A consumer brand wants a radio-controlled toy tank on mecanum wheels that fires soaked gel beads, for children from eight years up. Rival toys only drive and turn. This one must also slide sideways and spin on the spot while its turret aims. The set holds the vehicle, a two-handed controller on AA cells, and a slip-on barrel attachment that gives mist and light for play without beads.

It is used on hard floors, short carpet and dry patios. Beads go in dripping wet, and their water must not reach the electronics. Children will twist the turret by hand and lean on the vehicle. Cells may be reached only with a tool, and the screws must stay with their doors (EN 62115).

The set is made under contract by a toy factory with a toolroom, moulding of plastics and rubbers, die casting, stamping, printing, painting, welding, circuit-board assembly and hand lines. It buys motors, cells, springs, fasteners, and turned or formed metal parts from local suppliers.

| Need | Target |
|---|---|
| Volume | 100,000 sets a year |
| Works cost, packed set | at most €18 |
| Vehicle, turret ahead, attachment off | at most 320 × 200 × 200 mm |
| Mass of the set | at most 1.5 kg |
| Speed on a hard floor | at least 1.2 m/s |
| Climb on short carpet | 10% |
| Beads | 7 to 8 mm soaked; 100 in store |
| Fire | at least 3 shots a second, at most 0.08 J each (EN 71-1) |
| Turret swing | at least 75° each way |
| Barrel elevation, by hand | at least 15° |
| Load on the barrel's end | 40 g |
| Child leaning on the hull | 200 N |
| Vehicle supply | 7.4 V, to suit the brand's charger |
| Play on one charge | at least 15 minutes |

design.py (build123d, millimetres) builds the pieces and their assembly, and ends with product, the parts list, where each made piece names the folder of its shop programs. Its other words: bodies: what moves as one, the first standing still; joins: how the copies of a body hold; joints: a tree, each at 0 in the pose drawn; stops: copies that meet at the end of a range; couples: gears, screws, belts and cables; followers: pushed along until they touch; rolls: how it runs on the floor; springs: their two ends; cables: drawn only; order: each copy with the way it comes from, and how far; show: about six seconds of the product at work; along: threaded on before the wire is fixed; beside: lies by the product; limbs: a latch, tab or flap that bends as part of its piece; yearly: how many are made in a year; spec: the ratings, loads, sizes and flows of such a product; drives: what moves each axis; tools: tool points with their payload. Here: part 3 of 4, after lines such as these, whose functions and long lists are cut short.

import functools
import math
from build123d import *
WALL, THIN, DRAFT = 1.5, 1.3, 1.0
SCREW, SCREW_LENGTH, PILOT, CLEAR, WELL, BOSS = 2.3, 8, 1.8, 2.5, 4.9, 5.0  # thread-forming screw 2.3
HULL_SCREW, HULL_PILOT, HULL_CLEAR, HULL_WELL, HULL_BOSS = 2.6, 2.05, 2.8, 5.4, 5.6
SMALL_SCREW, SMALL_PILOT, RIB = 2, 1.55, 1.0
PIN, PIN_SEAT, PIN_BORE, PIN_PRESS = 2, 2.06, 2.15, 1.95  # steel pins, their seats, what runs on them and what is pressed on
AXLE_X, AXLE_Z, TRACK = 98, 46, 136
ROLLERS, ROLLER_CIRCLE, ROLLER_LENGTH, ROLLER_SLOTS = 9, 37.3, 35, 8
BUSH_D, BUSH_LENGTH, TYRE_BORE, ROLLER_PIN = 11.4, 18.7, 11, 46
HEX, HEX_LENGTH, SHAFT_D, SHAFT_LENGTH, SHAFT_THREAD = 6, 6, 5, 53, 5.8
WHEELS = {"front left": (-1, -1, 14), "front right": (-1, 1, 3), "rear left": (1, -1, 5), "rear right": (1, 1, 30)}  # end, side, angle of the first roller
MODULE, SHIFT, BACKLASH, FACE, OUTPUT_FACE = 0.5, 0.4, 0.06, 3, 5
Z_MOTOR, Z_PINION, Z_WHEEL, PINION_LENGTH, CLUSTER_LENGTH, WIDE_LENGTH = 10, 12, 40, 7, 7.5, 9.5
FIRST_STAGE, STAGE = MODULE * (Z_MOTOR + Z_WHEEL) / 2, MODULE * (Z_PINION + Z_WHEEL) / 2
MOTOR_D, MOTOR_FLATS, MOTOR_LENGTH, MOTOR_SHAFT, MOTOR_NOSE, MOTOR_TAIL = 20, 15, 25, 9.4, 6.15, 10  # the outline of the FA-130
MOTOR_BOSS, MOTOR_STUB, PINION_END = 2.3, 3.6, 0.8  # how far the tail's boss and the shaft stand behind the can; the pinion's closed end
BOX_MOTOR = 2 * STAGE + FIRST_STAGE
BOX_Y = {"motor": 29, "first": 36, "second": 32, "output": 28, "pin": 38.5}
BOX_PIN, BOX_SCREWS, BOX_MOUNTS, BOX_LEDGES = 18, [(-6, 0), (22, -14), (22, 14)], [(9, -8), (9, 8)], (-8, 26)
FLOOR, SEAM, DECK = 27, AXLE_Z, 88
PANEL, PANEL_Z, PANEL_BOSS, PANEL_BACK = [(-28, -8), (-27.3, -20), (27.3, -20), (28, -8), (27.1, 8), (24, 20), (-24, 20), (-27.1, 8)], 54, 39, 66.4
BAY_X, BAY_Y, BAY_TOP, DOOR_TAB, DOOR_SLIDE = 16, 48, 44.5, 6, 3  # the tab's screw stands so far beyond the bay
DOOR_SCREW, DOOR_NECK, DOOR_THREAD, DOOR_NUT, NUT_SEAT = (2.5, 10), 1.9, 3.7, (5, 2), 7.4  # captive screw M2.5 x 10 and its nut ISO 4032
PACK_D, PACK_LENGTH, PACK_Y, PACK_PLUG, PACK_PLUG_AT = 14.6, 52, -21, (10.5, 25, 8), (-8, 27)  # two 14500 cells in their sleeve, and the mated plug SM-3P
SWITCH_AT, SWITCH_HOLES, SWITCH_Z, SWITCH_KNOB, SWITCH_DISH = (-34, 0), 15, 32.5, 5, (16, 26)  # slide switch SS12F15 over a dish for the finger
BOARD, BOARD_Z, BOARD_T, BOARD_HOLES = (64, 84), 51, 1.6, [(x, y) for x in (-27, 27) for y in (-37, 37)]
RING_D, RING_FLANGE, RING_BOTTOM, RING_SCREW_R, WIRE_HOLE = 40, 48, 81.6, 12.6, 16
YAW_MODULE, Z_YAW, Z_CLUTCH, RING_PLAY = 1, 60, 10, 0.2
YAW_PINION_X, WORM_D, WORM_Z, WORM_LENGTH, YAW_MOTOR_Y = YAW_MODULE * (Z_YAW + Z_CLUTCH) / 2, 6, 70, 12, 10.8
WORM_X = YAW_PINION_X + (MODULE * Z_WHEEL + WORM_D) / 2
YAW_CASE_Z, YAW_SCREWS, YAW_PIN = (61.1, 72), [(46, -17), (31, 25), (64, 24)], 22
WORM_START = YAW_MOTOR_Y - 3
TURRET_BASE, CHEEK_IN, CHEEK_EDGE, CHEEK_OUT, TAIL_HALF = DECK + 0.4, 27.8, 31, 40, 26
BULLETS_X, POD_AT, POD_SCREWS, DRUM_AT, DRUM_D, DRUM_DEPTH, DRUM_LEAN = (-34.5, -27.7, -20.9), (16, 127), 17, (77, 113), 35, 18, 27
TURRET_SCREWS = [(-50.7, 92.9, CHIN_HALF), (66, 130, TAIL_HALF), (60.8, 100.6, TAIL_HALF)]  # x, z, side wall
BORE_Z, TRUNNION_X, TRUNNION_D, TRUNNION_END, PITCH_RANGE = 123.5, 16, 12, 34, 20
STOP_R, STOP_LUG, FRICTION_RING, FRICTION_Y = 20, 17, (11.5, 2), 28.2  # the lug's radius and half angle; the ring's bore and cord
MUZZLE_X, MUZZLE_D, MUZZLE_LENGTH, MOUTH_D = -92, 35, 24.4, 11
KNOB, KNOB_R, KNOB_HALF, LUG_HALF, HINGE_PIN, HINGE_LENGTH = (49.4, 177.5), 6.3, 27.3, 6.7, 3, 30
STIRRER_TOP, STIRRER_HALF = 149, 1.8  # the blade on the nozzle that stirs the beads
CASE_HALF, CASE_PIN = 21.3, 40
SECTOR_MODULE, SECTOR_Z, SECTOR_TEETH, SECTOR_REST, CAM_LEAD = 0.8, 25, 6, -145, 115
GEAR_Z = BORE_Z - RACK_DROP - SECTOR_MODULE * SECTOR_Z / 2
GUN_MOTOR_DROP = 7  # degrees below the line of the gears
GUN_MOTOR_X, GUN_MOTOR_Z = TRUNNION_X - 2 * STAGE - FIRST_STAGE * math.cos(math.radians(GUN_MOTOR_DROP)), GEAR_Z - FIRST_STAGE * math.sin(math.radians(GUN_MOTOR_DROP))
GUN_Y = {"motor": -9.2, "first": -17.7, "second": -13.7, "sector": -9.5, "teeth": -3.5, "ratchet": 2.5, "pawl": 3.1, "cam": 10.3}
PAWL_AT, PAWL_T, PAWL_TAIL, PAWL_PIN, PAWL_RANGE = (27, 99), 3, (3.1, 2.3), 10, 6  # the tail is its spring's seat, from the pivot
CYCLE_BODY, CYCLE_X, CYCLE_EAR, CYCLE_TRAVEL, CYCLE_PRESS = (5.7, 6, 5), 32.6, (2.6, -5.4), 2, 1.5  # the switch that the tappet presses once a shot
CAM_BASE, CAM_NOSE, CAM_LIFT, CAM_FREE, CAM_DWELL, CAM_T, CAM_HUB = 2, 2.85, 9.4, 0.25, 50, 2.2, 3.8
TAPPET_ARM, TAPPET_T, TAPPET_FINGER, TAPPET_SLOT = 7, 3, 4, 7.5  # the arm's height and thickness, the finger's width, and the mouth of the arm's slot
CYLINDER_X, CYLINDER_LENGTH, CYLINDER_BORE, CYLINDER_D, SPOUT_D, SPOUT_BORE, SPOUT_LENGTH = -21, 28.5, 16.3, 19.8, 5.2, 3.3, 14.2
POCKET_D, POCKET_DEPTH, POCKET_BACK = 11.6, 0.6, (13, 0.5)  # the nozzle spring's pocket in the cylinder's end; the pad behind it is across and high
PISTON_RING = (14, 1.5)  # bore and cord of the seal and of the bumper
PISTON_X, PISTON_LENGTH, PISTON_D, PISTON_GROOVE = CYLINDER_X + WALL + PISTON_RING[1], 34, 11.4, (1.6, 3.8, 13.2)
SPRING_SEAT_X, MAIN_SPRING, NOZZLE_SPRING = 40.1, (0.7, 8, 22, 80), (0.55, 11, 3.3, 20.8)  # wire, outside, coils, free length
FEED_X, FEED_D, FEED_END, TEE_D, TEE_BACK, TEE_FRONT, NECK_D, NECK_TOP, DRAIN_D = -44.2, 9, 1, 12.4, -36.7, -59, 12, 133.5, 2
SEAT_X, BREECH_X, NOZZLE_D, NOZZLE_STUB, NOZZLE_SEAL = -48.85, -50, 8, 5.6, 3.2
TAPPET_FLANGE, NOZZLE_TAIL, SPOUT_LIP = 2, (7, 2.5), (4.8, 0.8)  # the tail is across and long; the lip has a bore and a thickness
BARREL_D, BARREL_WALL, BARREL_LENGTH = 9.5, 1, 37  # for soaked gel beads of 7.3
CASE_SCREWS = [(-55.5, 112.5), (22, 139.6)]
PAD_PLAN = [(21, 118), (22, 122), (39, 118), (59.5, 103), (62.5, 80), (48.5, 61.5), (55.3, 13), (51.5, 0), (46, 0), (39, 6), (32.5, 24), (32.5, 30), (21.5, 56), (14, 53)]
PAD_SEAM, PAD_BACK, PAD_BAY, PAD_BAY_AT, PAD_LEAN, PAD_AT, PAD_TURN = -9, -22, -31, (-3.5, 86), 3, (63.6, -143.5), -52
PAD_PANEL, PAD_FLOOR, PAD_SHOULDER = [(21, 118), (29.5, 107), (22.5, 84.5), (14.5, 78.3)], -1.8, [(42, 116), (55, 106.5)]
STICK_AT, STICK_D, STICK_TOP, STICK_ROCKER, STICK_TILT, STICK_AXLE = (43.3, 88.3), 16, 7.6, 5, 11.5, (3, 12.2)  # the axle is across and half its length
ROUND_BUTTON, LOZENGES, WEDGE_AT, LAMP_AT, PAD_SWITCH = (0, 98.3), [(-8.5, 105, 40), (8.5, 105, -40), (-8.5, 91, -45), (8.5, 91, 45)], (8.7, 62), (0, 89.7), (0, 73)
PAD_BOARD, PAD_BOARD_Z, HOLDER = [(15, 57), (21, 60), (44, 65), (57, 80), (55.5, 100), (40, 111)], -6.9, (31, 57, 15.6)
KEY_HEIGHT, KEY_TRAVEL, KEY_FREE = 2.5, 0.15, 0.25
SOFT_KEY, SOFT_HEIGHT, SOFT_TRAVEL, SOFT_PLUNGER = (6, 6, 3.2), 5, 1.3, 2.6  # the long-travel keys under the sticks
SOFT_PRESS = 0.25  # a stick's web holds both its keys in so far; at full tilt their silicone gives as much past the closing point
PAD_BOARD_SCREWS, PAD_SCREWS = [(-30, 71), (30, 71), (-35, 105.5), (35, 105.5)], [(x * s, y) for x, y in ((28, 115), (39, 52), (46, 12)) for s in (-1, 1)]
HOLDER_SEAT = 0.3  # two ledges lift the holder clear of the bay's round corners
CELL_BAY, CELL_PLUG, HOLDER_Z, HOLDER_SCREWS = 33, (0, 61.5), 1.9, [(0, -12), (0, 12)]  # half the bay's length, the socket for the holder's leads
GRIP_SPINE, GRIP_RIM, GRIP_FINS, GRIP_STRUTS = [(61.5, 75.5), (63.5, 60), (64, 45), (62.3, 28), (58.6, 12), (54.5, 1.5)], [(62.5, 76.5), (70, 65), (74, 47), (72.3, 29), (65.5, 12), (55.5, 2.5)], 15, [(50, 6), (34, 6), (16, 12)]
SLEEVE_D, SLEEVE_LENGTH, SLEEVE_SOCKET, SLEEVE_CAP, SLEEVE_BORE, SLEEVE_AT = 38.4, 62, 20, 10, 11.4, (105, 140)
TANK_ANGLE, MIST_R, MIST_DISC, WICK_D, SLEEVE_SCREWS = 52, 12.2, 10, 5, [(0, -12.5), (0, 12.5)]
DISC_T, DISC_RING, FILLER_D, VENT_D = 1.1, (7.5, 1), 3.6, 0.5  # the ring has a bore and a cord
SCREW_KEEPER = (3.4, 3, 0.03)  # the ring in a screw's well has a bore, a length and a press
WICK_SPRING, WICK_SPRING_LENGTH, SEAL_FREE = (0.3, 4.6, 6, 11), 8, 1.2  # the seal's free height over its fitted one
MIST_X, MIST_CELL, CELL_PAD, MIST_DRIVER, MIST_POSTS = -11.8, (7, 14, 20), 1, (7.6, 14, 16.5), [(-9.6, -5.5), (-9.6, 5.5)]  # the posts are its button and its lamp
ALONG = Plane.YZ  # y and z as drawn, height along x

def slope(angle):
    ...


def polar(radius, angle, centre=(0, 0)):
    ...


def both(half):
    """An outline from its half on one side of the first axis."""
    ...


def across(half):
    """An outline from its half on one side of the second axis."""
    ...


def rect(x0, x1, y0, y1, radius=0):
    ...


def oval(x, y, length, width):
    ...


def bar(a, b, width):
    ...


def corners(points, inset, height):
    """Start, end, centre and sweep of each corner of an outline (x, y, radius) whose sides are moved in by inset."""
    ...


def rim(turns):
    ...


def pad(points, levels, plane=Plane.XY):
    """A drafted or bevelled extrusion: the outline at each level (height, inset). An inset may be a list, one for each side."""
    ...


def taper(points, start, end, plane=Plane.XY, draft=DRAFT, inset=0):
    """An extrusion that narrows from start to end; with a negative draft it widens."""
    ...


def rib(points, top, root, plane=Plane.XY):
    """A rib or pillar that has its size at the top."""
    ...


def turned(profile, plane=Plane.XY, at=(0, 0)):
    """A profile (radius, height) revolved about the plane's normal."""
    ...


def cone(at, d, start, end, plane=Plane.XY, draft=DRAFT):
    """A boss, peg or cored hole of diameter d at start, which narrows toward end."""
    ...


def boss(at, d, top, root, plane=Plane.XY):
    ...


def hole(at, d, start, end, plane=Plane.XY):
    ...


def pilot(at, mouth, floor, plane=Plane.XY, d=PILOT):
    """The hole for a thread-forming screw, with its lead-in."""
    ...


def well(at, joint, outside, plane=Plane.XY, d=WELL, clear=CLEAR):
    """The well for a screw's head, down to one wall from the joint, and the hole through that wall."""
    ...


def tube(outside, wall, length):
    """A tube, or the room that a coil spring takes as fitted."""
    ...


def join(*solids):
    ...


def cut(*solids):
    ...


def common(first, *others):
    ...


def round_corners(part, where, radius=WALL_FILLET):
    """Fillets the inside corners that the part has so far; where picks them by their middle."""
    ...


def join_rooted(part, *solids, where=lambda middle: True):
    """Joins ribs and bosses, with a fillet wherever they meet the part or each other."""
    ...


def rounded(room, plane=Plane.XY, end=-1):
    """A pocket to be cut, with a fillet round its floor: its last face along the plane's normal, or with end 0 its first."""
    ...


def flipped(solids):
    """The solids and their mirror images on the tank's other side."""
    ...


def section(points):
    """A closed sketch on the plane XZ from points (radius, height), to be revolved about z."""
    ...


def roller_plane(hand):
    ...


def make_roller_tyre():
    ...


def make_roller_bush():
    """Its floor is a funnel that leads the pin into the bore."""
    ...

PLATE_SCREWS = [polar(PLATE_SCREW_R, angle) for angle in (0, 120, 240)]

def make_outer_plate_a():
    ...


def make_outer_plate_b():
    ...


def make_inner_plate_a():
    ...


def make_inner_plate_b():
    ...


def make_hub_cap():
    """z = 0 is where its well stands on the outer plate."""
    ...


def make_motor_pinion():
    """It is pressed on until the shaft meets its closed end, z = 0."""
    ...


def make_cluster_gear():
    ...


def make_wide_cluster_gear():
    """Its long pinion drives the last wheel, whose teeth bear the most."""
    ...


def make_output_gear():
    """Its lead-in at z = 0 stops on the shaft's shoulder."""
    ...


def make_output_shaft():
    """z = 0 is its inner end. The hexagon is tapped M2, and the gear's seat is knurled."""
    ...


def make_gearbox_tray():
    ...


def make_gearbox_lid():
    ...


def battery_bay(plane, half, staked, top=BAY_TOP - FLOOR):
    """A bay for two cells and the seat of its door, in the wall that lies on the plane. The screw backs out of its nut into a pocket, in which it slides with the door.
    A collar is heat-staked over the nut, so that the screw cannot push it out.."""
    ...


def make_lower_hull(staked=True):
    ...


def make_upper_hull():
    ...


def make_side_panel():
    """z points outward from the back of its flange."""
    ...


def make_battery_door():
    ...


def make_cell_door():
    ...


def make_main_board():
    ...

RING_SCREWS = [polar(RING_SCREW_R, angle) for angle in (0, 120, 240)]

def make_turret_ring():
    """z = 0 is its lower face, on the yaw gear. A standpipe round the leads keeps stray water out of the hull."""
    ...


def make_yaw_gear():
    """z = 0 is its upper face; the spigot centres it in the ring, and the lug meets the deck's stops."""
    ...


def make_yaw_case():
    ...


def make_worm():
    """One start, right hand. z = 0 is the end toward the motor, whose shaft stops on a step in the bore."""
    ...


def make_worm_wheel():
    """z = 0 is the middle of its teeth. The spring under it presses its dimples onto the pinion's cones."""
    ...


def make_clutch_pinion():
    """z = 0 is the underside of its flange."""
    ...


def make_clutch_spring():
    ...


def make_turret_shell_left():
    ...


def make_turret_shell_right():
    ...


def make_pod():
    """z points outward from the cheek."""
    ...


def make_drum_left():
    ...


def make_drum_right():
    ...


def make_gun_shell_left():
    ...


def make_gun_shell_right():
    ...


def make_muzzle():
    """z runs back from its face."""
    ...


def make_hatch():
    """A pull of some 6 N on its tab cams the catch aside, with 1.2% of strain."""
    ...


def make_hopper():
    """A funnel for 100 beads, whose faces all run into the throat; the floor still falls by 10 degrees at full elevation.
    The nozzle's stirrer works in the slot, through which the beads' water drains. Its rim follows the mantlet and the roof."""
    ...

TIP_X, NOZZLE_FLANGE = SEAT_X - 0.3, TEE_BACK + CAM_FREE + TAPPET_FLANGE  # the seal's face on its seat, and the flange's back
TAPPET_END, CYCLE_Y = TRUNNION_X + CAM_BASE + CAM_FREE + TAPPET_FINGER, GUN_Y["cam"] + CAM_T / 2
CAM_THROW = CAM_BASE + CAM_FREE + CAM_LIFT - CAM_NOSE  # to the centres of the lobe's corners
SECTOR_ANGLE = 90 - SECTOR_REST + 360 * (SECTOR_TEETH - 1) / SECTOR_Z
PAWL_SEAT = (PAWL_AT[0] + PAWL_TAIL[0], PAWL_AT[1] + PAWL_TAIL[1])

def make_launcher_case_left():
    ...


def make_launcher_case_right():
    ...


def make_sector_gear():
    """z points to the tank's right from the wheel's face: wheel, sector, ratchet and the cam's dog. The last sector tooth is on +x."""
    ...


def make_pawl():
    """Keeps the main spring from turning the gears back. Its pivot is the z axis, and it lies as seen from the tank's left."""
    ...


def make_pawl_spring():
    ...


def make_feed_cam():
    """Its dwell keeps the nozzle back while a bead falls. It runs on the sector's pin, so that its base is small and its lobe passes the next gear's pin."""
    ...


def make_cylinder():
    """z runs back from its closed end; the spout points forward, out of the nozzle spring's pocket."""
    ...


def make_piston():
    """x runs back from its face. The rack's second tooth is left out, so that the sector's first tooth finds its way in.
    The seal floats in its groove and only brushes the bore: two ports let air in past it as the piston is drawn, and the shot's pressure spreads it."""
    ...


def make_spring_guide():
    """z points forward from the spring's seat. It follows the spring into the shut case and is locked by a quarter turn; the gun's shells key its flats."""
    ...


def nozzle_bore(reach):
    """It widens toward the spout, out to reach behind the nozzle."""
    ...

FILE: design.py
def make_tappet():
    """Nozzle with the barbs for its two seals, stirrer, arm, and the finger that the cam pulls back; the barrel's axis is its x."""
    y0, y1, finger, front = GUN_Y["cam"], GUN_Y["cam"] + TAPPET_T, TRUNNION_X + CAM_BASE + CAM_FREE, NOZZLE_FLANGE - TAPPET_FLANGE
    stub, shoulder, tail, end, flange = NOZZLE_STUB / 2, TIP_X + NOZZLE_SEAL, NOZZLE_TAIL[0] / 2, NOZZLE_FLANGE + NOZZLE_TAIL[1], NOZZLE_SPRING[1] / 2 + 0.2
    double = lambda points, h: pad(points, [(-h, h * slope(0.6)), (0, 0), (h, h * slope(0.6))])
    with BuildPart() as part:
        join(turned([(0, TIP_X + 1), (stub - 0.2, TIP_X + 1), (stub + 0.2, TIP_X + 2), (stub, TIP_X + 2), (stub, shoulder), (NOZZLE_D / 2, shoulder), (NOZZLE_D / 2, front + 0.5), (tail, front + 0.5),
                     (tail, end - 1), (tail + 0.2, end - 1), (tail - 0.05, end), (0, end)], ALONG),
             double(rect(front, NOZZLE_FLANGE, -flange, y1), flange), double(rect(front, TAPPET_END, y0, y1), TAPPET_ARM / 2), taper(rect(finger, TAPPET_END, y0, y1), 0, GEAR_Z - BORE_Z - CAM_THROW - 0.2, draft=0.55),
             taper(rect(front + 0.1, NOZZLE_FLANGE - 0.1, -STIRRER_HALF, STIRRER_HALF, 0.6), flange - 0.5, STIRRER_TOP - BORE_Z, draft=0.55))
        cut(nozzle_bore(1))
    return part.part


def make_spout_seal():
    """A soft cap on the nozzle's tail, whose lip slides on the cylinder's spout. z runs forward from its back."""
    (bore, lip), socket, r, end = SPOUT_LIP, NOZZLE_TAIL[0] / 2 - 0.15, NOZZLE_TAIL[0] / 2 + 0.7, SPOUT_LIP[1] + NOZZLE_TAIL[1] - 0.2
    with BuildPart() as part:
        revolve(section([(bore / 2 + 0.3, 0), (r - 0.4, 0), (r - 0.1, 0.3), (r, end), (socket, end), (socket, lip), (bore / 2, lip), (bore / 2, 0.4)]), Axis.Z)
    return part.part


def make_nozzle_seal():
    """A soft cap, stretched over the barb, that shuts the throat off from the barrel. z runs back from its face."""
    r, socket = NOZZLE_D / 2, NOZZLE_STUB / 2 - 0.2
    with BuildPart() as part:
        revolve(section([(1.75, 0), (r - 0.15, 0), (r, 0.15), (r - 0.15, NOZZLE_SEAL), (socket, NOZZLE_SEAL), (socket, 1), (1.75, 1)]), Axis.Z)
    return part.part


def breech():
    """The T-piece's bore: the barrel's socket, the nozzle's seat and the chamber behind it."""
    socket, land, guide = BARREL_D / 2 + 0.06, BARREL_D / 2 - BARREL_WALL, NOZZLE_D / 2 + 0.15
    return turned([(0, TEE_FRONT), (socket + 0.3, TEE_FRONT), (socket + 0.08, TEE_FRONT + 0.5), (socket, BREECH_X), (land, BREECH_X), (land, SEAT_X - 0.4), (guide, SEAT_X), (guide + 0.12, TEE_BACK), (0, TEE_BACK)], ALONG)


def feed_throat(top):
    """It ends so near the axis that a bead of 8 falls past its edge into the chamber."""
    return cone((FEED_X, 0), FEED_D, FEED_END, top, draft=-1)


def drain(reach):
    return cone((FEED_X, 0), DRAIN_D, -3.9, -reach, draft=-1)

def make_t_piece():
    """The barrel's axis is its x; beads drop in through the neck, and their water runs out below."""
    r, neck = TEE_D / 2, NECK_TOP - BORE_Z
    with BuildPart() as part:
        join(turned([(0, TEE_FRONT), (r - 0.28, TEE_FRONT), (r, FEED_X), (r - 0.15, TEE_BACK), (0, TEE_BACK)], ALONG), cone((FEED_X, 0), NECK_D, 0, neck, draft=0.6))
        cut(breech(), feed_throat(neck + 1), drain(r + 1))
    return part.part


MAIN_SPRING_LENGTH, NOZZLE_SPRING_LENGTH = SPRING_SEAT_X - PISTON_X - 2, CYLINDER_X + POCKET_DEPTH - NOZZLE_FLANGE


def make_barrel():
    return tube(BARREL_D, BARREL_WALL, BARREL_LENGTH)


def make_main_spring():
    return tube(MAIN_SPRING[1], MAIN_SPRING[0], MAIN_SPRING_LENGTH)


def make_nozzle_spring():
    return tube(NOZZLE_SPRING[1], NOZZLE_SPRING[0], NOZZLE_SPRING_LENGTH)


# Controller

STICKS = [(-STICK_AT[0], STICK_AT[1]), STICK_AT]
LOZENGE, WEDGE = [(-5.6, 0), (-3.4, -2.3), (3.4, -2.3), (5.6, 0), (3.4, 2.3), (-3.4, 2.3)], both([(-4.6, 2.7), (4.6, 1.4)])
BUTTON_BASE = PAD_BOARD_Z + KEY_HEIGHT
ROCKERS = [(x + way * STICK_ROCKER * (x > 0), y + way * STICK_ROCKER * (x < 0)) for x, y in STICKS for way in (-1, 1)]
KEYS, STICK_Z = [ROUND_BUTTON, *[(x, y) for x, y, _ in LOZENGES], (-WEDGE_AT[0], WEDGE_AT[1]), WEDGE_AT], PAD_BOARD_Z + SOFT_HEIGHT
PAD_BAY_PLANE = Plane(origin=(*PAD_BAY_AT, PAD_BAY), x_dir=(0, -1, 0), z_dir=(0, 0, 1))
STICK_PLACES = [Pos(*at, STICK_Z) * Rot(0, 0, turn) for at, turn in zip(STICKS, (0, 90))]


def leg_edge(y):
    (x0, y0), (x1, y1) = PAD_PLAN[5:7]
    return x0 + (x1 - x0) * (y - y0) / (y1 - y0)


def strut(y, width, inset=0):
    """A strut of a grip, which rises outward from inside the controller's leg."""
    x0, x1 = leg_edge(y) - 3.2, 57.5 + y / 7.5
    return [(x0, y - width / 2 - 1 + inset), (x1, y - width / 2 + 4 + inset), (x1, y + width / 2 + 4 - inset), (x0, y + width / 2 - 1 - inset)]


def strut_notches():
    notches = [taper(strut(y, width, -0.2), PAD_SEAM - 1.6, PAD_SEAM + 1.6, draft=0) for y, width in GRIP_STRUTS]
    return [*notches, *[notch.mirror(Plane.YZ) for notch in notches]]


def panel_opening(inset=-0.25):
    return taper(across([(PAD_PANEL[0][0] - 0.3, 121), *PAD_PANEL]), PAD_SEAM, 1, draft=0.6, inset=inset)


def pad_saddle():
    """The mould's saddle in that opening. It follows the bevel of the rim."""
    end = PAD_PANEL[0][1]
    return common(panel_opening(-0.45), taper([(70, PAD_SEAM), (end + 0.3, PAD_SEAM), (end - 0.5, -2.4), (end - 2.5, -0.4), (70, -0.4)], -40, 40, ALONG, 0))


def make_controller_front():
    plan = across(PAD_PLAN)
    with BuildPart() as part:
        join(pad(plan, [(PAD_SEAM, 0), (-2.4, 0.15), (0, 2.4)]))
        cut(pad(plan, [(PAD_SEAM, WALL), (-3, WALL + 0.15), (-WALL, 3)]))
        lines = [[(15.5, 77), (22, 59)], [(37, 73.5), (33.5, 63), (41, 22), (51.5, 16.5)], [(39.5, 114.5), (35, 106.5), (36.5, 103)]]
        cut(*[taper(bar((side * a[0], a[1]), (side * b[0], b[1]), 0.7), 0.1, -0.3, draft=10) for line in lines for a, b in zip(line, line[1:]) for side in (-1, 1)])
        join(*[turned([(0, -1), (15.6, -1), (15.5, 0.3), (14.4, 1.2), (12.4, 1.3), (11.8, 2.3), (0, 2.3)], at=at) for at in STICKS], taper(rect(-3.5, 3.5, 55.4, 67), -0.5, 1.2, draft=20))
        # Forks for the sticks' axles, and the bosses
        r, reach = STICK_AXLE[0] / 2 + 0.1, STICK_AXLE[1] + 0.15
        forks = [rib(rect(way * 9.7, way * (reach + 1.1), -r - 1.2, r + 1.2), -1.8, 0.9).moved(at) for at in STICK_PLACES for way in (-1, 1)]
        seats = [taper([(-r - 0.4, -1.9), (-r - 0.02, -1.2), (-r, r, r - 0.05), (r, r, r - 0.05), (r + 0.02, -1.2), (r + 0.4, -1.9)], -reach, reach, ALONG, 0).moved(at) for at in STICK_PLACES]
        join(*forks, *[boss(at, BOSS, PAD_BOARD_Z, -1) for at in PAD_BOARD_SCREWS], *[boss(at, BOSS, PAD_SEAM, -1) for at in PAD_SCREWS])
        cut(*seats, *[cone(at, 18.6, -2, 3, draft=-1) for at in STICKS], *[pilot(at, PAD_BOARD_Z, -1.1, d=SMALL_PILOT) for at in PAD_BOARD_SCREWS], *[pilot(at, PAD_SEAM, -1.1) for at in PAD_SCREWS])
        cut(panel_opening(), taper(oval(*PAD_SWITCH, 8, 4), -2, 1, draft=0), *strut_notches(),
            *[taper(WEDGE, -2, 1, draft=0, inset=-0.2).moved(Pos(side * WEDGE_AT[0], WEDGE_AT[1]) * Rot(0, 0, 90 - 90 * side)) for side in (-1, 1)])
    return part.part


def make_controller_back(staked=True):
    """Its draft is the angle at which the controller leans when it stands on its feet."""
    plan, hump, lean = across(PAD_PLAN), rect(-45.5, 48, PAD_BAY_AT[1] - 22, PAD_BAY_AT[1] + 22, 5), (PAD_SEAM - PAD_BACK - 1) * slope(PAD_LEAN)
    with BuildPart() as part:
        join(pad(plan, [(PAD_SEAM, 0), (PAD_BACK + 1, lean), (PAD_BACK, lean + 1)]), pad(hump, [(PAD_BACK + 0.5, 0), (PAD_BAY, 2)]))
        join(*[pad(bar(*[(side * x, y) for x, y in PAD_SHOULDER], 3), [(PAD_SEAM, 0), (-16, 0.3), (-17, 1)]) for side in (-1, 1)])
        # The hump for the cells, and all inside it
        round_corners(part, lambda middle: abs(middle.Z - PAD_BACK) < 0.01)
        cut(rounded(pad(plan, [(PAD_SEAM, WALL), (PAD_BACK + WALL, WALL + lean)]), end=0), rounded(pad(hump, [(PAD_BACK + 2, WALL - 0.3), (PAD_BAY + WALL, WALL + 1.7)]), end=0))
        seat = HOLDER_Z + HOLDER[2]
        root = seat + HOLDER_SEAT + 0.5
        battery_bay(PAD_BAY_PLANE, CELL_BAY, staked, seat + HOLDER_SEAT)
        join_rooted(part, *[boss(at, 4.4, seat + 4.4, root, PAD_BAY_PLANE) for at in HOLDER_SCREWS])
        join(*[rib(oval(*at, HOLDER[0] - 4, 5), seat, root, PAD_BAY_PLANE) for at in HOLDER_SCREWS])
        cut(*[pilot(at, seat, seat + 4.5, PAD_BAY_PLANE, SMALL_PILOT) for at in HOLDER_SCREWS])
        join(*[rib(rect(-10, -10 + THIN, way * (HOLDER[1] / 2 + 0.3), way * (CELL_BAY + 0.5)), 8, root, PAD_BAY_PLANE) for way in (-1, 1)])
        join(*[boss(at, WELL + 2.2, PAD_SEAM, PAD_BACK + 1) for at in PAD_SCREWS[:2]], *[rib(rect(x - 2.6, x + 2.6, y, y + 4.1), PAD_SEAM, PAD_BACK + 1.2) for x, y in PAD_SCREWS[:2]])
        join_rooted(part, *[boss(at, WELL + 2.2, PAD_SEAM, PAD_BACK + 1) for at in PAD_SCREWS[2:]])
        cut(*[well(at, PAD_SEAM, PAD_BACK) for at in PAD_SCREWS], *strut_notches())
    return part.part


def make_controller_panel():
    plan, top, under = across(PAD_PANEL), PAD_PANEL[0][1], PAD_FLOOR - THIN
    with BuildPart() as part:
        join(pad(plan, [(under, 0), (0.6, 0.1)]), taper(rect(-20.6, 20.6, top - THIN, top), under + 0.5, PAD_SEAM + 0.05, draft=0.6),
             taper(across([(28.4, 111.4), (32, 107), (24.6, 83.4), (15.3, 76.3)]), under, -WALL - 0.1))
        join(pad(across([(10, top - 1), (10, top + 2), (7.5, top + 3), (6.5, top + 6)]), [(under, 0), (0.2, 0.5)]),
             *[boss((x, y), 3, PAD_BOARD_Z, under + 0.5) for x in (-18, 18) for y in (88, 108)])
        cut(pad(plan, [(0.6, 2.6), (PAD_FLOOR, 6)]))
        join(taper(across([(16.5, 81.6), (15, 84.4)]), PAD_FLOOR - 0.3, 0.9, draft=8))
        cut(hole(ROUND_BUTTON, 7.8, -4, 1), hole(LAMP_AT, 3.3, -4, 1), *[taper(LOZENGE, -4, 1, draft=0, inset=-0.2).moved(Pos(x, y) * Rot(0, 0, turn)) for x, y, turn in LOZENGES])
    return part.part


def make_grip():
    """The ribbed wing beside each leg; it is the same from both faces, so one piece serves both sides."""
    spine, edge = [Spline(*[Vector(*p) for p in line]) for line in (GRIP_SPINE, GRIP_RIM)]
    double = lambda points, h: pad(points, [(-h, h * slope(1)), (0, 0), (h, h * slope(1))])
    band = lambda line, width: [*[(x - width / 2, y) for x, y in line], *[(x + width / 2, y) for x, y in reversed(line)]]
    along = lambda curve, count: [((p := curve @ (k / count)).X, p.Y) for k in range(count + 1)]
    fins = []
    for k in range(GRIP_FINS):
        a, b = spine @ (0.11 + 0.054 * k), edge @ (0.075 + 0.054 * k)
        fin, out = double(bar((a.X, a.Y), (b.X, b.Y), 1.7), 6), (b - a).normalized()
        for way in (-1, 1):
            fin = fin.split(Plane(origin=a + Vector(0, 0, way * 5.8), z_dir=out * 3.6 / (b - a).length + Vector(0, 0, way)), Keep.BOTTOM)
        fins.append(fin)
    with BuildPart() as part:
        join(double(band(along(spine, 10), 1.8), 6.2), double(band(along(edge, 10), 1.8), 1.6), *fins, double(bar((62.2, 75), (64.2, 80), 1.8), 3), double(bar((64.2, 79.5), (62, 99), 1.8), 3.2))
        join(*[double(strut(y, width), 1.5) for y, width in GRIP_STRUTS], double(bar((leg_edge(56) - 3.3, 56), (leg_edge(19) - 3.3, 19), 1.8), 2.8))
    return part.part


def make_stick():
    """It tilts on its axle, the x axis, and its web presses one of two soft keys, which centre it. Two rockers stand on the board: they bear the thumb, and their flats end the tilt."""
    r, top, sole = STICK_D / 2, STICK_TOP - STICK_Z, (SOFT_HEIGHT - 0.03) / math.cos(math.radians(STICK_TILT))
    rocker = [(-4.1, 0), (-4, 4 * slope(STICK_TILT) - sole), (0, -sole, SOFT_HEIGHT - 0.03), (4, 4 * slope(STICK_TILT) - sole), (4.1, 0)]
    with BuildPart() as part:
        revolve(section([(r - THIN, 0), (r + 0.1, 0), (r - 0.1, top - 1), (r - 1, top), (r - 1.8, top), (r - 2.2, top - 0.5), (0, top - 0.5), (0, top - 2), (r - 1.5, top - 2)]), Axis.Z)
        round_corners(part, lambda middle: middle.Z < top - 1)
        skirt = turned([(r - THIN, 0), (r + 0.1, 0), (r, -6), (r - THIN + 0.1, -6)])
        for way in (-1, 1):
            join(common(skirt, taper(rocker, 0, way * (r + 1), ALONG, 0)), turned([(0, way * (r - 0.8)), (STICK_AXLE[0] / 2, way * (r - 0.8)), (STICK_AXLE[0] / 2, way * (STICK_AXLE[1] - 0.3)),
                                                                                   (STICK_AXLE[0] / 2 - 0.3, way * STICK_AXLE[1]), (0, way * STICK_AXLE[1])], ALONG))
        join_rooted(part, rib(rect(-THIN / 2, THIN / 2, 0.9 - r, r - 0.9), 0, top - 1.5))
        join(taper(rect(-THIN / 2, THIN / 2, THIN - r + 0.1, r - THIN - 0.1), 0, -SOFT_PRESS))
    return part.part


def make_round_button():
    with BuildPart() as part:
        revolve(section([(0, 0), (4.3, 0), (4.3, THIN - KEY_FREE), (3.7, THIN - KEY_FREE), (3.6, 3.8), (3, 4.4), (0, 4.4)]), Axis.Z)
    return part.part


def make_lozenge_button():
    with BuildPart() as part:
        join(taper(LOZENGE, 0, THIN - KEY_FREE, inset=-0.65), pad(LOZENGE, [(1, 0), (3.8, 0.06), (4.4, 0.6)]))
    return part.part


def make_wedge_button():
    with BuildPart() as part:
        join(boss((0, 0), 3, 0, 2), taper(WEDGE, 1.6, -WALL - KEY_FREE - BUTTON_BASE, inset=-0.9), pad(WEDGE, [(2.5, 0), (4.9, 0.05), (5.4, 0.5)]))
    return part.part


def make_controller_board():
    with BuildPart() as part:
        with BuildSketch():
            add(rim(corners(across([(x, y, 1) for x, y in PAD_BOARD]), 0, 0)))
            with Locations(*PAD_BOARD_SCREWS):
                Circle(1.35, mode=Mode.SUBTRACT)
        extrude(amount=BOARD_T, dir=(0, 0, 1))
    return part.part


# Mist sleeve

SLEEVE_RIM, SLEEVE_FLOOR = SLEEVE_LENGTH - 5, SLEEVE_SOCKET + THIN
FILLER, CAP_UNDER = polar(MIST_R, 34), SLEEVE_LENGTH - WALL
MIST_AT, MIST_LEAD, WICK_TOP, WICK_FOOT = polar(MIST_R, -12), 205, CAP_UNDER - 0.8 * DISC_RING[1] - DISC_T, SLEEVE_FLOOR + WICK_SPRING_LENGTH  # the disc's leads leave at that angle


def tank_plan(inset):
    """The water chamber between the bead's tube, the shell and two radial walls."""
    with BuildSketch() as sketch:
        Circle(SLEEVE_D / 2 - WALL - inset)
        Circle(SLEEVE_BORE / 2 + THIN + inset, mode=Mode.SUBTRACT)
        with Locations((inset / math.sin(math.radians(TANK_ANGLE)), 0)):
            Polygon((0, 0), polar(40, -TANK_ANGLE), (40, 0), polar(40, TANK_ANGLE), align=None, mode=Mode.INTERSECT)
    return sketch.sketch


def make_sleeve_shell():
    r, bore, socket, joint = SLEEVE_D / 2, SLEEVE_BORE / 2, MUZZLE_D / 2, SLEEVE_LENGTH - 10
    with BuildPart() as part:
        revolve(section([(socket + 0.3, 0), (r - 0.3, 0), (r - 0.1, 12), (r + 0.2, 12.3), (r + 0.3, SLEEVE_FLOOR), (r - 0.05, SLEEVE_RIM), (r - WALL + 0.1, SLEEVE_RIM), (r - WALL - 0.25, SLEEVE_FLOOR), (bore + THIN + 0.25, SLEEVE_FLOOR),
                         (bore + THIN - 0.1, SLEEVE_RIM), (bore - 0.1, SLEEVE_RIM), (bore + 0.25, SLEEVE_SOCKET), (socket - 0.05, SLEEVE_SOCKET)]), Axis.Z)
        round_corners(part, lambda middle: middle.Z > SLEEVE_SOCKET - 1)
        with PolarLocations(0, 3, 60):  # ribs that grip the muzzle
            add(common(turned([(socket + 0.4, 0.5), (socket - 0.28, 2.5), (socket - 0.32, SLEEVE_SOCKET + 0.5), (socket + 0.6, SLEEVE_SOCKET + 0.5), (socket + 0.6, 0.5)]), rib(rect(10, 20, -0.8, 0.8), 0, SLEEVE_FLOOR)))
        # Walls of the water chamber, the cell's guides and the screws' wells
        walls = [bar(polar(bore + 1.4, way * TANK_ANGLE, (-0.9, 0)), polar(r - 0.3, way * TANK_ANGLE, (-0.9, 0)), 1.2) for way in (-1, 1)]
        join_rooted(part, *[rib(points, SLEEVE_RIM, SLEEVE_FLOOR - 0.5) for points in walls], *[boss(at, WELL + 2, joint, SLEEVE_FLOOR - 0.5) for at in SLEEVE_SCREWS],
                    *flipped([rib(rect(-16.2, -9, MIST_CELL[1] / 2 + 0.4, MIST_CELL[1] / 2 + 0.4 + RIB), SLEEVE_FLOOR + 12, SLEEVE_FLOOR - 0.5)]))
        # Three ribs cage the wick and its spring from end to end, and carry the seal under the disc; a peg centres the spring
        outward = math.degrees(math.atan2(MIST_AT[1], MIST_AT[0]))
        join(*[rib(bar(polar(WICK_D / 2 + 0.45, outward + turn, MIST_AT), polar(reach, outward + turn, MIST_AT), RIB), SLEEVE_RIM - 2, SLEEVE_FLOOR - 0.5) for turn, reach in ((-55, 8), (55, 8), (180, 5.7))],
             boss(MIST_AT, 3.6, SLEEVE_FLOOR + 2.5, SLEEVE_FLOOR - 0.5))
        cut(*[well(at, joint, SLEEVE_SOCKET) for at in SLEEVE_SCREWS])
    return part.part


def make_sleeve_cap():
    """z = 0 is its face, and its skirt hangs below."""
    r, under = SLEEVE_D / 2, -WALL
    with BuildPart() as part:
        revolve(section([(SLEEVE_BORE / 2, 0), (r - 1.3, 0), (r - 1.1, 0.5), (r - 0.5, 0.5), (r + 1.3, -1.3), (r + 1.5, -SLEEVE_CAP), (r + 0.15, -SLEEVE_CAP), (r, under - 0.5), (r - 0.5, under), (SLEEVE_BORE / 2, under)]), Axis.Z)
        with PolarLocations(0, 8, 22.5):
            cut(taper(rect(r + 1.0, r + 3, -1.6, 1.6), 0, -SLEEVE_CAP + 2))
        with PolarLocations(0, 3):  # lens-shaped hollows in its face
            cut(common(cone((0, 0), 35, 0, -0.5, draft=20), cone((34.4, 0), 40, 0, -0.5, draft=20)))
        # Bosses, and three feet that stand on the shell's rim opposite the seal, so that the cap cannot tip
        join(*[boss(at, BOSS, -10, under + 0.5) for at in SLEEVE_SCREWS], *[rib(bar(polar(r - WALL - 0.2, angle), polar(r + 0.5, angle), WALL), SLEEVE_RIM - SLEEVE_LENGTH, under + 0.2) for angle in (115, 180, 245)])
        cut(*[pilot(at, -10, under) for at in SLEEVE_SCREWS], hole(MIST_AT, 5, 1, -2), hole(FILLER, FILLER_D + 0.8, 1, -2), taper(oval(-12.6, 0, 3.2, 8.2), 1, -2, draft=0), *[hole(at, 3.2, 1, -2) for at in MIST_POSTS])
    return part.part


def make_screw_keeper():
    """Pressed into a screw's well, whose draft it follows. It lets the driver through, but not the screw's head. z = 0 is its outer end."""
    bore, length, press = SCREW_KEEPER
    r = WELL / 2 + (SLEEVE_LENGTH - 10 - WALL - SLEEVE_SOCKET) * slope(0.6) + press
    return round_part((bore / 2, 0), (r, 0), (r - (length - 0.5) * slope(0.6), length - 0.5), (r - 0.3, length), (bore / 2, length))


def make_tank_seal():
    """Closes the water chamber and carries the bead's tube on to the cap. It seats the disc over the wick, and its groove grips the disc's leads. z = 0 is on the chamber's rim."""
    top, seat = [(z - SLEEVE_RIM) * SEAL_FREE for z in (CAP_UNDER, WICK_TOP)]
    with BuildPart() as part:
        extrude(tank_plan(-1.1), top)
        extrude(tank_plan(-0.35), -2)
        join(hole((0, 0), SLEEVE_BORE + 4, 0, top))
        cut(hole((0, 0), SLEEVE_BORE + 0.4, -3, 5), hole(MIST_AT, WICK_D + 0.3, -3, 5), hole(MIST_AT, MIST_DISC, seat, 5), hole(FILLER, FILLER_D, -3, 5),
            taper(bar(MIST_AT, polar(10.5, MIST_LEAD, MIST_AT), 1.1), top - 1.3, 5, draft=0))
    return part.part


# Bought parts

def tapping_screw(d, length):
    with BuildPart() as part:
        revolve(section([(0, -length), (0.1 * d, -length), (d / 2, 0.8 * d - length), (d / 2, 0), (0.95 * d, 0), (0.95 * d, 0.45 * d), (0.63 * d, 0.83 * d), (0, 0.83 * d)]), Axis.Z)
        cut(*[taper(rect(-a * d, a * d, -b * d, b * d), 0.85 * d, 0.4 * d, draft=5) for a, b in ((0.5, 0.12), (0.12, 0.5))])
    return part.part


def pan_screw(length):
    with BuildPart() as part:
        revolve(section([(0, -length), (0.75, -length), (1, 0.25 - length), (1, 0), (2, 0), (2, 0.7), (1.2, 1.6), (0, 1.6)]), Axis.Z)
    return part.part


def make_door_screw():
    """Its neck turns freely in the door, and the washer that grips the neck keeps it there."""
    (d, length), neck = DOOR_SCREW, DOOR_NECK / 2
    with BuildPart() as part:
        revolve(section([(0, -length), (d / 2 - 0.3, -length), (d / 2, 0.3 - length), (d / 2, DOOR_THREAD - length), (neck, DOOR_THREAD - length), (neck, 0), (d, 0), (d, 1), (0.6 * d, 2), (0, 2)]), Axis.Z)
        cut(*[taper(rect(-a, a, -b, b), 2.1, 0.9, draft=5) for a, b in ((1.25, 0.3), (0.3, 1.25))])
    return part.part


def make_door_nut():
    with BuildPart() as part:
        with BuildSketch():
            RegularPolygon(DOOR_NUT[0] / 2, 6, major_radius=False)
            Circle(DOOR_SCREW[0] / 2, mode=Mode.SUBTRACT)
        extrude(amount=DOOR_NUT[1])
    return part.part


def steel_pin(length, d=PIN):
    with BuildPart() as part:
        Cylinder(d / 2, length, align=(Align.CENTER, Align.CENTER, Align.MIN))
        chamfer(part.edges().filter_by(GeomType.CIRCLE), 0.2)
    return part.part


def o_ring(bore, cord):
    with BuildPart() as part:
        Torus((bore + cord) / 2, cord / 2)
    return part.part


def make_motor_can():
    with BuildPart() as part:
        with BuildSketch():
            Circle(MOTOR_D / 2)
            Rectangle(MOTOR_D, MOTOR_FLATS, mode=Mode.INTERSECT)
        extrude(amount=-MOTOR_LENGTH)
        chamfer(part.edges().filter_by(Plane.XY), 0.4)
        join(hole((0, 0), MOTOR_NOSE, -1, 1.6), hole((0, 0), MOTOR_TAIL, -MOTOR_LENGTH - MOTOR_BOSS, -1))
        cut(hole((0, 0), PIN + 0.06, -MOTOR_LENGTH - MOTOR_STUB, 2))
    return part.part


def make_motor_rotor():
    with BuildPart() as part:
        revolve(section([(0, -MOTOR_LENGTH - MOTOR_STUB), (PIN / 2, -MOTOR_LENGTH - MOTOR_STUB), (PIN / 2, MOTOR_SHAFT - 0.2), (PIN / 2 - 0.2, MOTOR_SHAFT), (0, MOTOR_SHAFT)]), Axis.Z)
    return part.part


def make_battery_pack():
    with BuildPart() as part:
        with BuildSketch(Plane.XZ):
            SlotCenterToCenter(PACK_D, PACK_D)
        extrude(amount=PACK_LENGTH / 2, both=True)
        fillet(part.edges().filter_by(Axis.Y, reverse=True), 1.5)
    return part.part


def make_power_switch():
    """z = 0 is the face of its ears, whose collars are tapped M2; the knob points down."""
    with BuildPart() as part:
        join(taper(rect(-2.8, 2.8, -9.8, 9.8), 0, 0.5, draft=0), taper(rect(-2.8, 2.8, -5.2, 5.2), 0, 5.5, draft=0), taper(rect(-1.5, 1.5, 0, 3), 0, -SWITCH_KNOB, draft=0),
             *[hole((0, way * SWITCH_HOLES / 2), 3.2, 0, 1.5) for way in (-1, 1)])
        cut(*[hole((0, way * SWITCH_HOLES / 2), SMALL_SCREW, -1, 2) for way in (-1, 1)])
    return part.part


def block(*boxes):
    with BuildPart() as part:
        for length, width, low, high in boxes:
            with Locations((0, 0, (low + high) / 2)):
                Box(length, width, high - low)
    return part.part


def round_part(*profile):
    with BuildPart() as part:
        revolve(section(profile), Axis.Z)
    return part.part


def make_key_switch():
    with BuildPart() as part:
        Box(4.2, 3.2, 1.7, align=(Align.CENTER, Align.CENTER, Align.MIN))
        cut(taper(rect(-1.33, 1.33, -1.03, 1.03), 1 - KEY_TRAVEL, 2, draft=0))
    return part.part


def make_stick_key():
    with BuildPart() as part:
        Box(*SOFT_KEY, align=(Align.CENTER, Align.CENTER, Align.MIN))
        cut(hole((0, 0), SOFT_PLUNGER + 0.06, 0.6, SOFT_HEIGHT))
    return part.part


def make_cycle_switch():
    """x runs back from the face that the plunger leaves; z points to the tank's left."""
    length, width, depth = CYCLE_BODY
    with BuildPart() as part:
        join(taper(rect(0, length, -width / 2, width / 2), -depth / 2, depth / 2, draft=0), taper(rect(CYCLE_EAR[0] - 2.1, CYCLE_EAR[0] + 2.1, CYCLE_EAR[1] - 2.1, 0, 1), -depth / 2, 1 - depth / 2, draft=0))
        cut(hole(CYCLE_EAR, SMALL_SCREW + 0.2, -depth, depth), hole((0, 0), 2.06, 0, 2 + CYCLE_TRAVEL, ALONG))
    return part.part


def make_cell_holder():
    with BuildPart() as part:
        Box(*HOLDER, align=(Align.CENTER, Align.CENTER, Align.MIN))
        cut(taper(rect(-14.5, 14.5, -25.15, 25.15), 0, 14.6, draft=0), *[hole(at, SMALL_SCREW + 0.2, 0, HOLDER[2]) for at in HOLDER_SCREWS])
    return part.part


def make_mist_driver():
    """z = 0 lies against the cap; its button and lamp stand in the cap's holes."""
    with BuildPart() as part:
        with Locations((MIST_X, 0)):
            Box(*MIST_DRIVER, align=(Align.CENTER, Align.CENTER, Align.MAX))
        join(*[hole(at, 2.9, -1, WALL) for at in MIST_POSTS])
    return part.part


def make_wick_spring():
    return tube(WICK_SPRING[1], WICK_SPRING[0], WICK_SPRING_LENGTH)


# Where the copies stand

X, Y, Z = Vector(1, 0, 0), Vector(0, 1, 0), Vector(0, 0, 1)


def place(point, way, x_dir=None):
    return Plane(origin=point, z_dir=way, x_dir=x_dir).location


def on_y(x, y, z, side, angle=0):
    """Axis along y toward that side, turned by angle as seen from the tank's left."""
    return place((x, y, z), Y * side, (math.cos(math.radians(angle)), 0, math.sin(math.radians(angle))))


def meshed(angle, count, other, toward):
    """The angle of a gear of other teeth that lies toward that direction from one of count teeth."""
    return toward + 180 + 180 / other - (angle - toward) * count / other


def train(angle, toward, drop=0):
    """Angles of the second cluster, the first cluster and the motor's pinion, from that of the last wheel."""
    second = meshed(angle, Z_WHEEL, Z_PINION, toward)
    first = meshed(second, Z_WHEEL, Z_PINION, toward)
    return second, first, meshed(first, Z_WHEEL, Z_MOTOR, toward + drop)


HUBS = [on_y(end * AXLE_X, side * TRACK / 2, AXLE_Z, side, angle) for end, side, angle in WHEELS.values()]
HANDS = [end * side for end, side, _ in WHEELS.values()]
ROLLER_PLACES = [hub * Rot(0, 0, 360 * k / ROLLERS) * roller_plane(hand).location for hub, hand in zip(HUBS, HANDS) for k in range(ROLLERS)]
BOXES = [Pos(end * AXLE_X, 0, AXLE_Z) * Rot(0, 0, 90 + 90 * end) for end in (-1, 1)]
OUTPUTS, SECONDS, FIRSTS, PINIONS, MOTORS, GEAR_PINS = [], [], [], [], [], []
for end, side, angle in WHEELS.values():
    at = lambda x, key, way, turn: on_y(end * (AXLE_X - x), side * BOX_Y[key], AXLE_Z, way, turn)
    second, first, pinion = train(angle, 90 + 90 * end)
    OUTPUTS.append(at(0, "output", -side, angle))
    SECONDS.append(at(STAGE, "second", -side, second))
    FIRSTS.append(at(2 * STAGE, "first", -side, first))
    PINIONS.append(at(BOX_MOTOR, "motor", -side, pinion) * Pos(0, 0, -MOTOR_SHAFT - PINION_END))
    MOTORS.append(at(BOX_MOTOR, "motor", side, 90))
    GEAR_PINS += [at(x, "pin", -side, 0) for x in (STAGE, 2 * STAGE)]

second, first, pinion = train(SECTOR_ANGLE, 180, GUN_MOTOR_DROP)
SECTOR = on_y(TRUNNION_X, GUN_Y["sector"], GEAR_Z, 1, SECTOR_ANGLE)
SECONDS.append(on_y(TRUNNION_X - STAGE, GUN_Y["second"], GEAR_Z, 1, second))
FIRSTS.append(on_y(TRUNNION_X - 2 * STAGE, GUN_Y["first"], GEAR_Z, 1, first))
PINIONS.append(on_y(GUN_MOTOR_X, GUN_Y["motor"] - MOTOR_SHAFT - PINION_END, GUN_MOTOR_Z, 1, pinion))
GUN_MOTOR = on_y(GUN_MOTOR_X, GUN_Y["motor"], GUN_MOTOR_Z, -1)
PAWL = on_y(PAWL_AT[0], GUN_Y["pawl"] + PAWL_T / 2, PAWL_AT[1], -1)
CYCLE_SWITCH = on_y(CYCLE_X, CYCLE_Y, BORE_Z, -1)
CYCLE_TIP = TAPPET_END + CAM_LIFT - CYCLE_PRESS

CLUTCH_ANGLE = meshed(0, Z_YAW, Z_CLUTCH, 0)
CLUTCH = Pos(YAW_PINION_X, 0, WORM_Z) * Rot(0, 0, CLUTCH_ANGLE)
YAW_MOTOR = on_y(WORM_X, YAW_MOTOR_Y, WORM_Z, -1)
WORM = on_y(WORM_X, WORM_START, WORM_Z, -1, 180 - 360 * (WORM_START / (math.pi * MODULE) - CLUTCH_ANGLE * Z_WHEEL / 360))

bore = lambda x, way=1: place((x, 0, BORE_Z), X * way)
PODS = [on_y(POD_AT[0], side * CHEEK_OUT, POD_AT[1], side) for side in (-1, 1)]
DRUMS = [on_y(DRUM_AT[0], side * TAIL_HALF, DRUM_AT[1], side) for side in (-1, 1)]
PAD = Pos(*PAD_AT) * Rot(0, 0, PAD_TURN) * Pos(0, -PAD_SEAM, 0) * Rot(90 - PAD_LEAN, 0, 0) * Pos(0, 0, -PAD_SEAM)
PAD_DOOR = PAD * PAD_BAY_PLANE.location
DOOR_SCREWS = [Pos(0, BAY_Y + DOOR_TAB, FLOOR), PAD_DOOR * Pos(0, CELL_BAY + DOOR_TAB, 0)]
SLEEVE = Pos(*SLEEVE_AT)
MIST_CELL_Z = CAP_UNDER - MIST_DRIVER[2] - CELL_PAD - MIST_CELL[2]

SCREWS = {
    **{f"wheel {k}": [hub * Pos(*at, THIN) for at in PLATE_SCREWS] for k, hub in enumerate(HUBS, 1)},
    **{f"gearbox {k}": [box * Pos(*at, WALL) for at in BOX_SCREWS] for k, box in enumerate(BOXES, 1)},
    "board": [Pos(*at, BOARD_Z + BOARD_T) for at in BOARD_HOLES],
    "ring": [place((*at, RING_BOTTOM - WALL), -Z) for at in RING_SCREWS],
    "yaw case": [place((*at, YAW_CASE_Z[1] - WALL), -Z) for at in YAW_SCREWS],
    **{f"side {k}": [*[pod * place((way * POD_SCREWS, 0, -WALL), -Z) for way in (-1, 1)], drum_place * place((0, 0, -WALL), -Z)] for k, (pod, drum_place) in enumerate(zip(PODS, DRUMS), 1)},
    "turret": [place((x, WALL, z), Y) for x, z, _ in TURRET_SCREWS],
    "launcher": [place((x, WALL, z), Y) for x, z in CASE_SCREWS],
    "controller": [PAD * place((*at, PAD_SEAM - WALL), -Z) for at in PAD_SCREWS],
    "sleeve": [SLEEVE * place((*at, SLEEVE_LENGTH - 10 - WALL), -Z) for at in SLEEVE_SCREWS],
}

if __name__ == "__main__":
    plates = {1: (make_outer_plate_a(), make_inner_plate_a()), -1: (make_outer_plate_b(), make_inner_plate_b())}
    tyre, bush, roller_pin, cap, shaft, wheel_screw = make_roller_tyre(), make_roller_bush(), steel_pin(ROLLER_PIN), make_hub_cap(), make_output_shaft(), pan_screw(8)
    tray, lid, output_gear, first_gear, motor_pinion, can, rotor = make_gearbox_tray(), make_gearbox_lid(), make_output_gear(), make_cluster_gear(), make_motor_pinion(), make_motor_can(), make_motor_rotor()
    screw, short_screw, long_screw, hull_screw = [tapping_screw(*size) for size in ((SCREW, SCREW_LENGTH), (SCREW, 6), (SCREW, 10), (HULL_SCREW, 10))]
    switch_screw, small_screw, board_screw, piston_ring = pan_screw(4), tapping_screw(SMALL_SCREW, 5), tapping_screw(SMALL_SCREW, 6), o_ring(*PISTON_RING)
    gear_pin, case_pin, panel, second_gear, pod, friction_ring = steel_pin(BOX_PIN), steel_pin(CASE_PIN), make_side_panel(), make_wide_cluster_gear(), make_pod(), o_ring(*FRICTION_RING)
    grip, stick, lozenge, wedge, key, plunger = make_grip(), make_stick(), make_lozenge_button(), make_wedge_button(), make_key_switch(), block((2.6, 2, 1, KEY_HEIGHT))
    door_screw, door_washer, door_nut = make_door_screw(), tube(5, 2.5 - DOOR_NECK / 2 + 0.03, 0.5), make_door_nut()
    stick_key, stick_plunger = make_stick_key(), round_part((0, 0.6 + SOFT_TRAVEL), (SOFT_PLUNGER / 2, 0.6 + SOFT_TRAVEL), (SOFT_PLUNGER / 2, SOFT_HEIGHT - SOFT_PRESS), (0, SOFT_HEIGHT - SOFT_PRESS))
    cell = round_part((0, 0), (6.75, 0), (7.15, 0.5), (7.15, 48.6), (6.75, 49.1), (2.55, 49.1), (2.55, 50.3), (0, 50.3))
    keeper = make_screw_keeper()
    assembly = Compound(children=[
        Location() * make_lower_hull(),  # Lower hull-1
        Location() * make_upper_hull(),  # Upper hull-1
        *[place((0, side * PANEL_BACK, PANEL_Z), Y * side, X * -side) * panel for side in (-1, 1)],  # Side panel
        Pos(0, 0, FLOOR) * make_battery_door(),  # Battery door-1
        PAD_DOOR * make_cell_door(),  # Cell door-1
        *[at * Rot(180, 0, 0) * door_screw for at in DOOR_SCREWS],  # Door screw
        *[at * Pos(0, 0, WALL) * door_washer for at in DOOR_SCREWS],  # Door washer
        *[at * Pos(0, 0, NUT_SEAT) * door_nut for at in DOOR_SCREWS],  # Door nut
        Pos(0, PACK_Y, FLOOR + 2 * WALL + PACK_D / 2 - 0.1) * make_battery_pack(),  # Battery pack-1
        Pos(*PACK_PLUG_AT, FLOOR + WALL) * block((*PACK_PLUG[:2], 0, PACK_PLUG[2])),  # Battery plug-1
        Pos(*SWITCH_AT, SWITCH_Z) * make_power_switch(),  # Power switch-1
        Pos(0, 0, BOARD_Z) * make_main_board(),  # Main board-1
        *[box * Rot(180, 0, 0) * tray for box in BOXES],  # Gearbox tray
        *[box * lid for box in BOXES],  # Gearbox lid
        *[at * can for at in MOTORS],  # Motor can
        *[at * rotor for at in MOTORS],  # Motor rotor
        *[at * motor_pinion for at in PINIONS],  # Motor pinion
        *[at * first_gear for at in FIRSTS],  # Cluster gear
        *[at * second_gear for at in SECONDS],  # Wide cluster gear
        *[at * gear_pin for at in GEAR_PINS],  # Gear pin
        *[at * output_gear for at in OUTPUTS],  # Output gear
        *[hub * Pos(0, 0, -THIN - SHAFT_LENGTH) * shaft for hub in HUBS],  # Output shaft
        *[hub * plates[1][0] for hub, hand in zip(HUBS, HANDS) if hand > 0],  # Outer plate A
        *[hub * plates[-1][0] for hub, hand in zip(HUBS, HANDS) if hand < 0],  # Outer plate B
        *[hub * Rot(180, 0, 0) * plates[1][1] for hub, hand in zip(HUBS, HANDS) if hand > 0],  # Inner plate A
        *[hub * Rot(180, 0, 0) * plates[-1][1] for hub, hand in zip(HUBS, HANDS) if hand < 0],  # Inner plate B
        *[at * tyre for at in ROLLER_PLACES],  # Roller tyre
        *[at * Rot(turn, 0, 0) * bush for at in ROLLER_PLACES for turn in (0, 180)],  # Roller bush
        *[at * Pos(0, 0, -ROLLER_PIN / 2) * roller_pin for at in ROLLER_PLACES],  # Roller pin
        *[hub * Pos(0, 0, THIN) * cap for hub in HUBS],  # Hub cap
        *[hub * Pos(0, 0, THIN + WALL) * wheel_screw for hub in HUBS],  # Wheel screw
        Location() * make_yaw_case(),  # Yaw case-1
        YAW_MOTOR * can,  # Yaw motor can-1
        YAW_MOTOR * rotor,  # Yaw motor rotor-1
        WORM * make_worm(),  # Worm-1
        CLUTCH * make_worm_wheel(),  # Worm wheel-1
        CLUTCH * Pos(0, 0, FACE / 2) * make_clutch_pinion(),  # Clutch pinion-1
        Pos(YAW_PINION_X, 0, YAW_CASE_Z[0] + THIN) * make_clutch_spring(),  # Clutch spring-1
        Pos(YAW_PINION_X, 0, YAW_CASE_Z[0] + THIN + 1) * steel_pin(YAW_PIN),  # Clutch pin-1
        Pos(0, 0, RING_BOTTOM) * make_yaw_gear(),  # Yaw gear-1
        Pos(0, 0, RING_BOTTOM) * make_turret_ring(),  # Turret ring-1
        Location() * make_turret_shell_left(),  # Turret shell left-1
        Location() * make_turret_shell_right(),  # Turret shell right-1
        *[at * pod for at in PODS],  # Pod
        DRUMS[0] * make_drum_left(),  # Drum left-1
        DRUMS[1] * make_drum_right(),  # Drum right-1
        *[on_y(TRUNNION_X, side * FRICTION_Y, BORE_Z, side) * friction_ring for side in (-1, 1)],  # Friction ring
        Location() * make_gun_shell_left(),  # Gun shell left-1
        Location() * make_gun_shell_right(),  # Gun shell right-1
        bore(MUZZLE_X) * make_muzzle(),  # Muzzle-1
        Location() * make_hatch(),  # Hatch-1
        on_y(KNOB[0], -HINGE_LENGTH / 2, KNOB[1], 1) * steel_pin(HINGE_LENGTH, HINGE_PIN),  # Hinge pin-1
        Location() * make_hopper(),  # Hopper-1
        Location() * make_launcher_case_left(),  # Launcher case left-1
        Location() * make_launcher_case_right(),  # Launcher case right-1
        GUN_MOTOR * can,  # Launcher motor can-1
        GUN_MOTOR * rotor,  # Launcher motor rotor-1
        SECTOR * make_sector_gear(),  # Sector gear-1
        on_y(TRUNNION_X, GUN_Y["cam"], GEAR_Z, 1, 90 - SECTOR_REST - CAM_LEAD) * make_feed_cam(),  # Feed cam-1
        *[on_y(TRUNNION_X - k * STAGE, -CASE_PIN / 2, GEAR_Z, 1) * case_pin for k in range(3)],  # Launcher pin
        PAWL * make_pawl(),  # Pawl-1
        PAWL * Pos(0, 0, -PAWL_T / 2 - 0.2) * round_part((0, -1.2), (1, -0.9), (1.75, -0.2), (1.75, 0), (PIN / 2, 0), (PIN / 2, PAWL_PIN - 0.2), (PIN / 2 - 0.2, PAWL_PIN), (0, PAWL_PIN)),  # Pawl pin-1
        Pos(PAWL_SEAT[0], PAWL.position.Y, PAWL_SEAT[1]) * make_pawl_spring(),  # Pawl spring-1
        CYCLE_SWITCH * make_cycle_switch(),  # Cycle switch-1
        place((CYCLE_TIP, CYCLE_Y, BORE_Z), X) * round_part((0, 0), (1, 0), (1, CYCLE_X + 2 - CYCLE_TIP), (0, CYCLE_X + 2 - CYCLE_TIP)),  # Cycle plunger-1
        bore(CYLINDER_X) * make_cylinder(),  # Cylinder-1
        Pos(PISTON_X, 0, BORE_Z) * make_piston(),  # Piston-1
        bore(PISTON_X + sum(PISTON_GROOVE[:2]) / 2) * piston_ring,  # Piston seal-1
        bore(PISTON_X - PISTON_RING[1] / 2) * piston_ring,  # Piston bumper-1
        bore(SPRING_SEAT_X, -1) * make_main_spring(),  # Main spring-1
        place((SPRING_SEAT_X, 0, BORE_Z), -X, Z) * make_spring_guide(),  # Spring guide-1
        Pos(0, 0, BORE_Z) * make_tappet(),  # Tappet-1
        bore(TIP_X) * make_nozzle_seal(),  # Nozzle seal-1
        bore(NOZZLE_FLANGE + NOZZLE_TAIL[1] + SPOUT_LIP[1], -1) * make_spout_seal(),  # Spout seal-1
        bore(NOZZLE_FLANGE) * make_nozzle_spring(),  # Nozzle spring-1
        Pos(0, 0, BORE_Z) * make_t_piece(),  # T-piece-1
        bore(BREECH_X, -1) * make_barrel(),  # Barrel-1
        PAD * make_controller_front(),  # Controller front-1
        PAD * make_controller_back(),  # Controller back-1
        PAD * make_controller_panel(),  # Controller panel-1
        *[PAD * Pos(0, 0, PAD_SEAM) * Rot(0, turn, 0) * grip for turn in (0, 180)],  # Grip
        *[PAD * at * stick for at in STICK_PLACES],  # Stick
        PAD * Pos(*ROUND_BUTTON, BUTTON_BASE) * make_round_button(),  # Round button-1
        *[PAD * Pos(x, y, BUTTON_BASE) * Rot(0, 0, turn) * lozenge for x, y, turn in LOZENGES],  # Lozenge button
        *[PAD * Pos(side * WEDGE_AT[0], WEDGE_AT[1], BUTTON_BASE) * Rot(0, 0, 90 - 90 * side) * wedge for side in (-1, 1)],  # Wedge button
        PAD * Pos(0, 0, PAD_BOARD_Z - BOARD_T) * make_controller_board(),  # Controller board-1
        *[PAD * Pos(*at, PAD_BOARD_Z) * key for at in KEYS],  # Key switch
        *[PAD * Pos(*at, PAD_BOARD_Z) * plunger for at in KEYS],  # Key plunger
        *[PAD * Pos(*at, PAD_BOARD_Z) * stick_key for at in ROCKERS],  # Stick key
        *[PAD * Pos(*at, PAD_BOARD_Z) * stick_plunger for at in ROCKERS],  # Stick plunger
        PAD * Pos(*PAD_SWITCH, PAD_BOARD_Z) * block((8.6, 3.8, 0, 3.8), (3, 3, 3.8, 8.4)),  # Controller switch-1
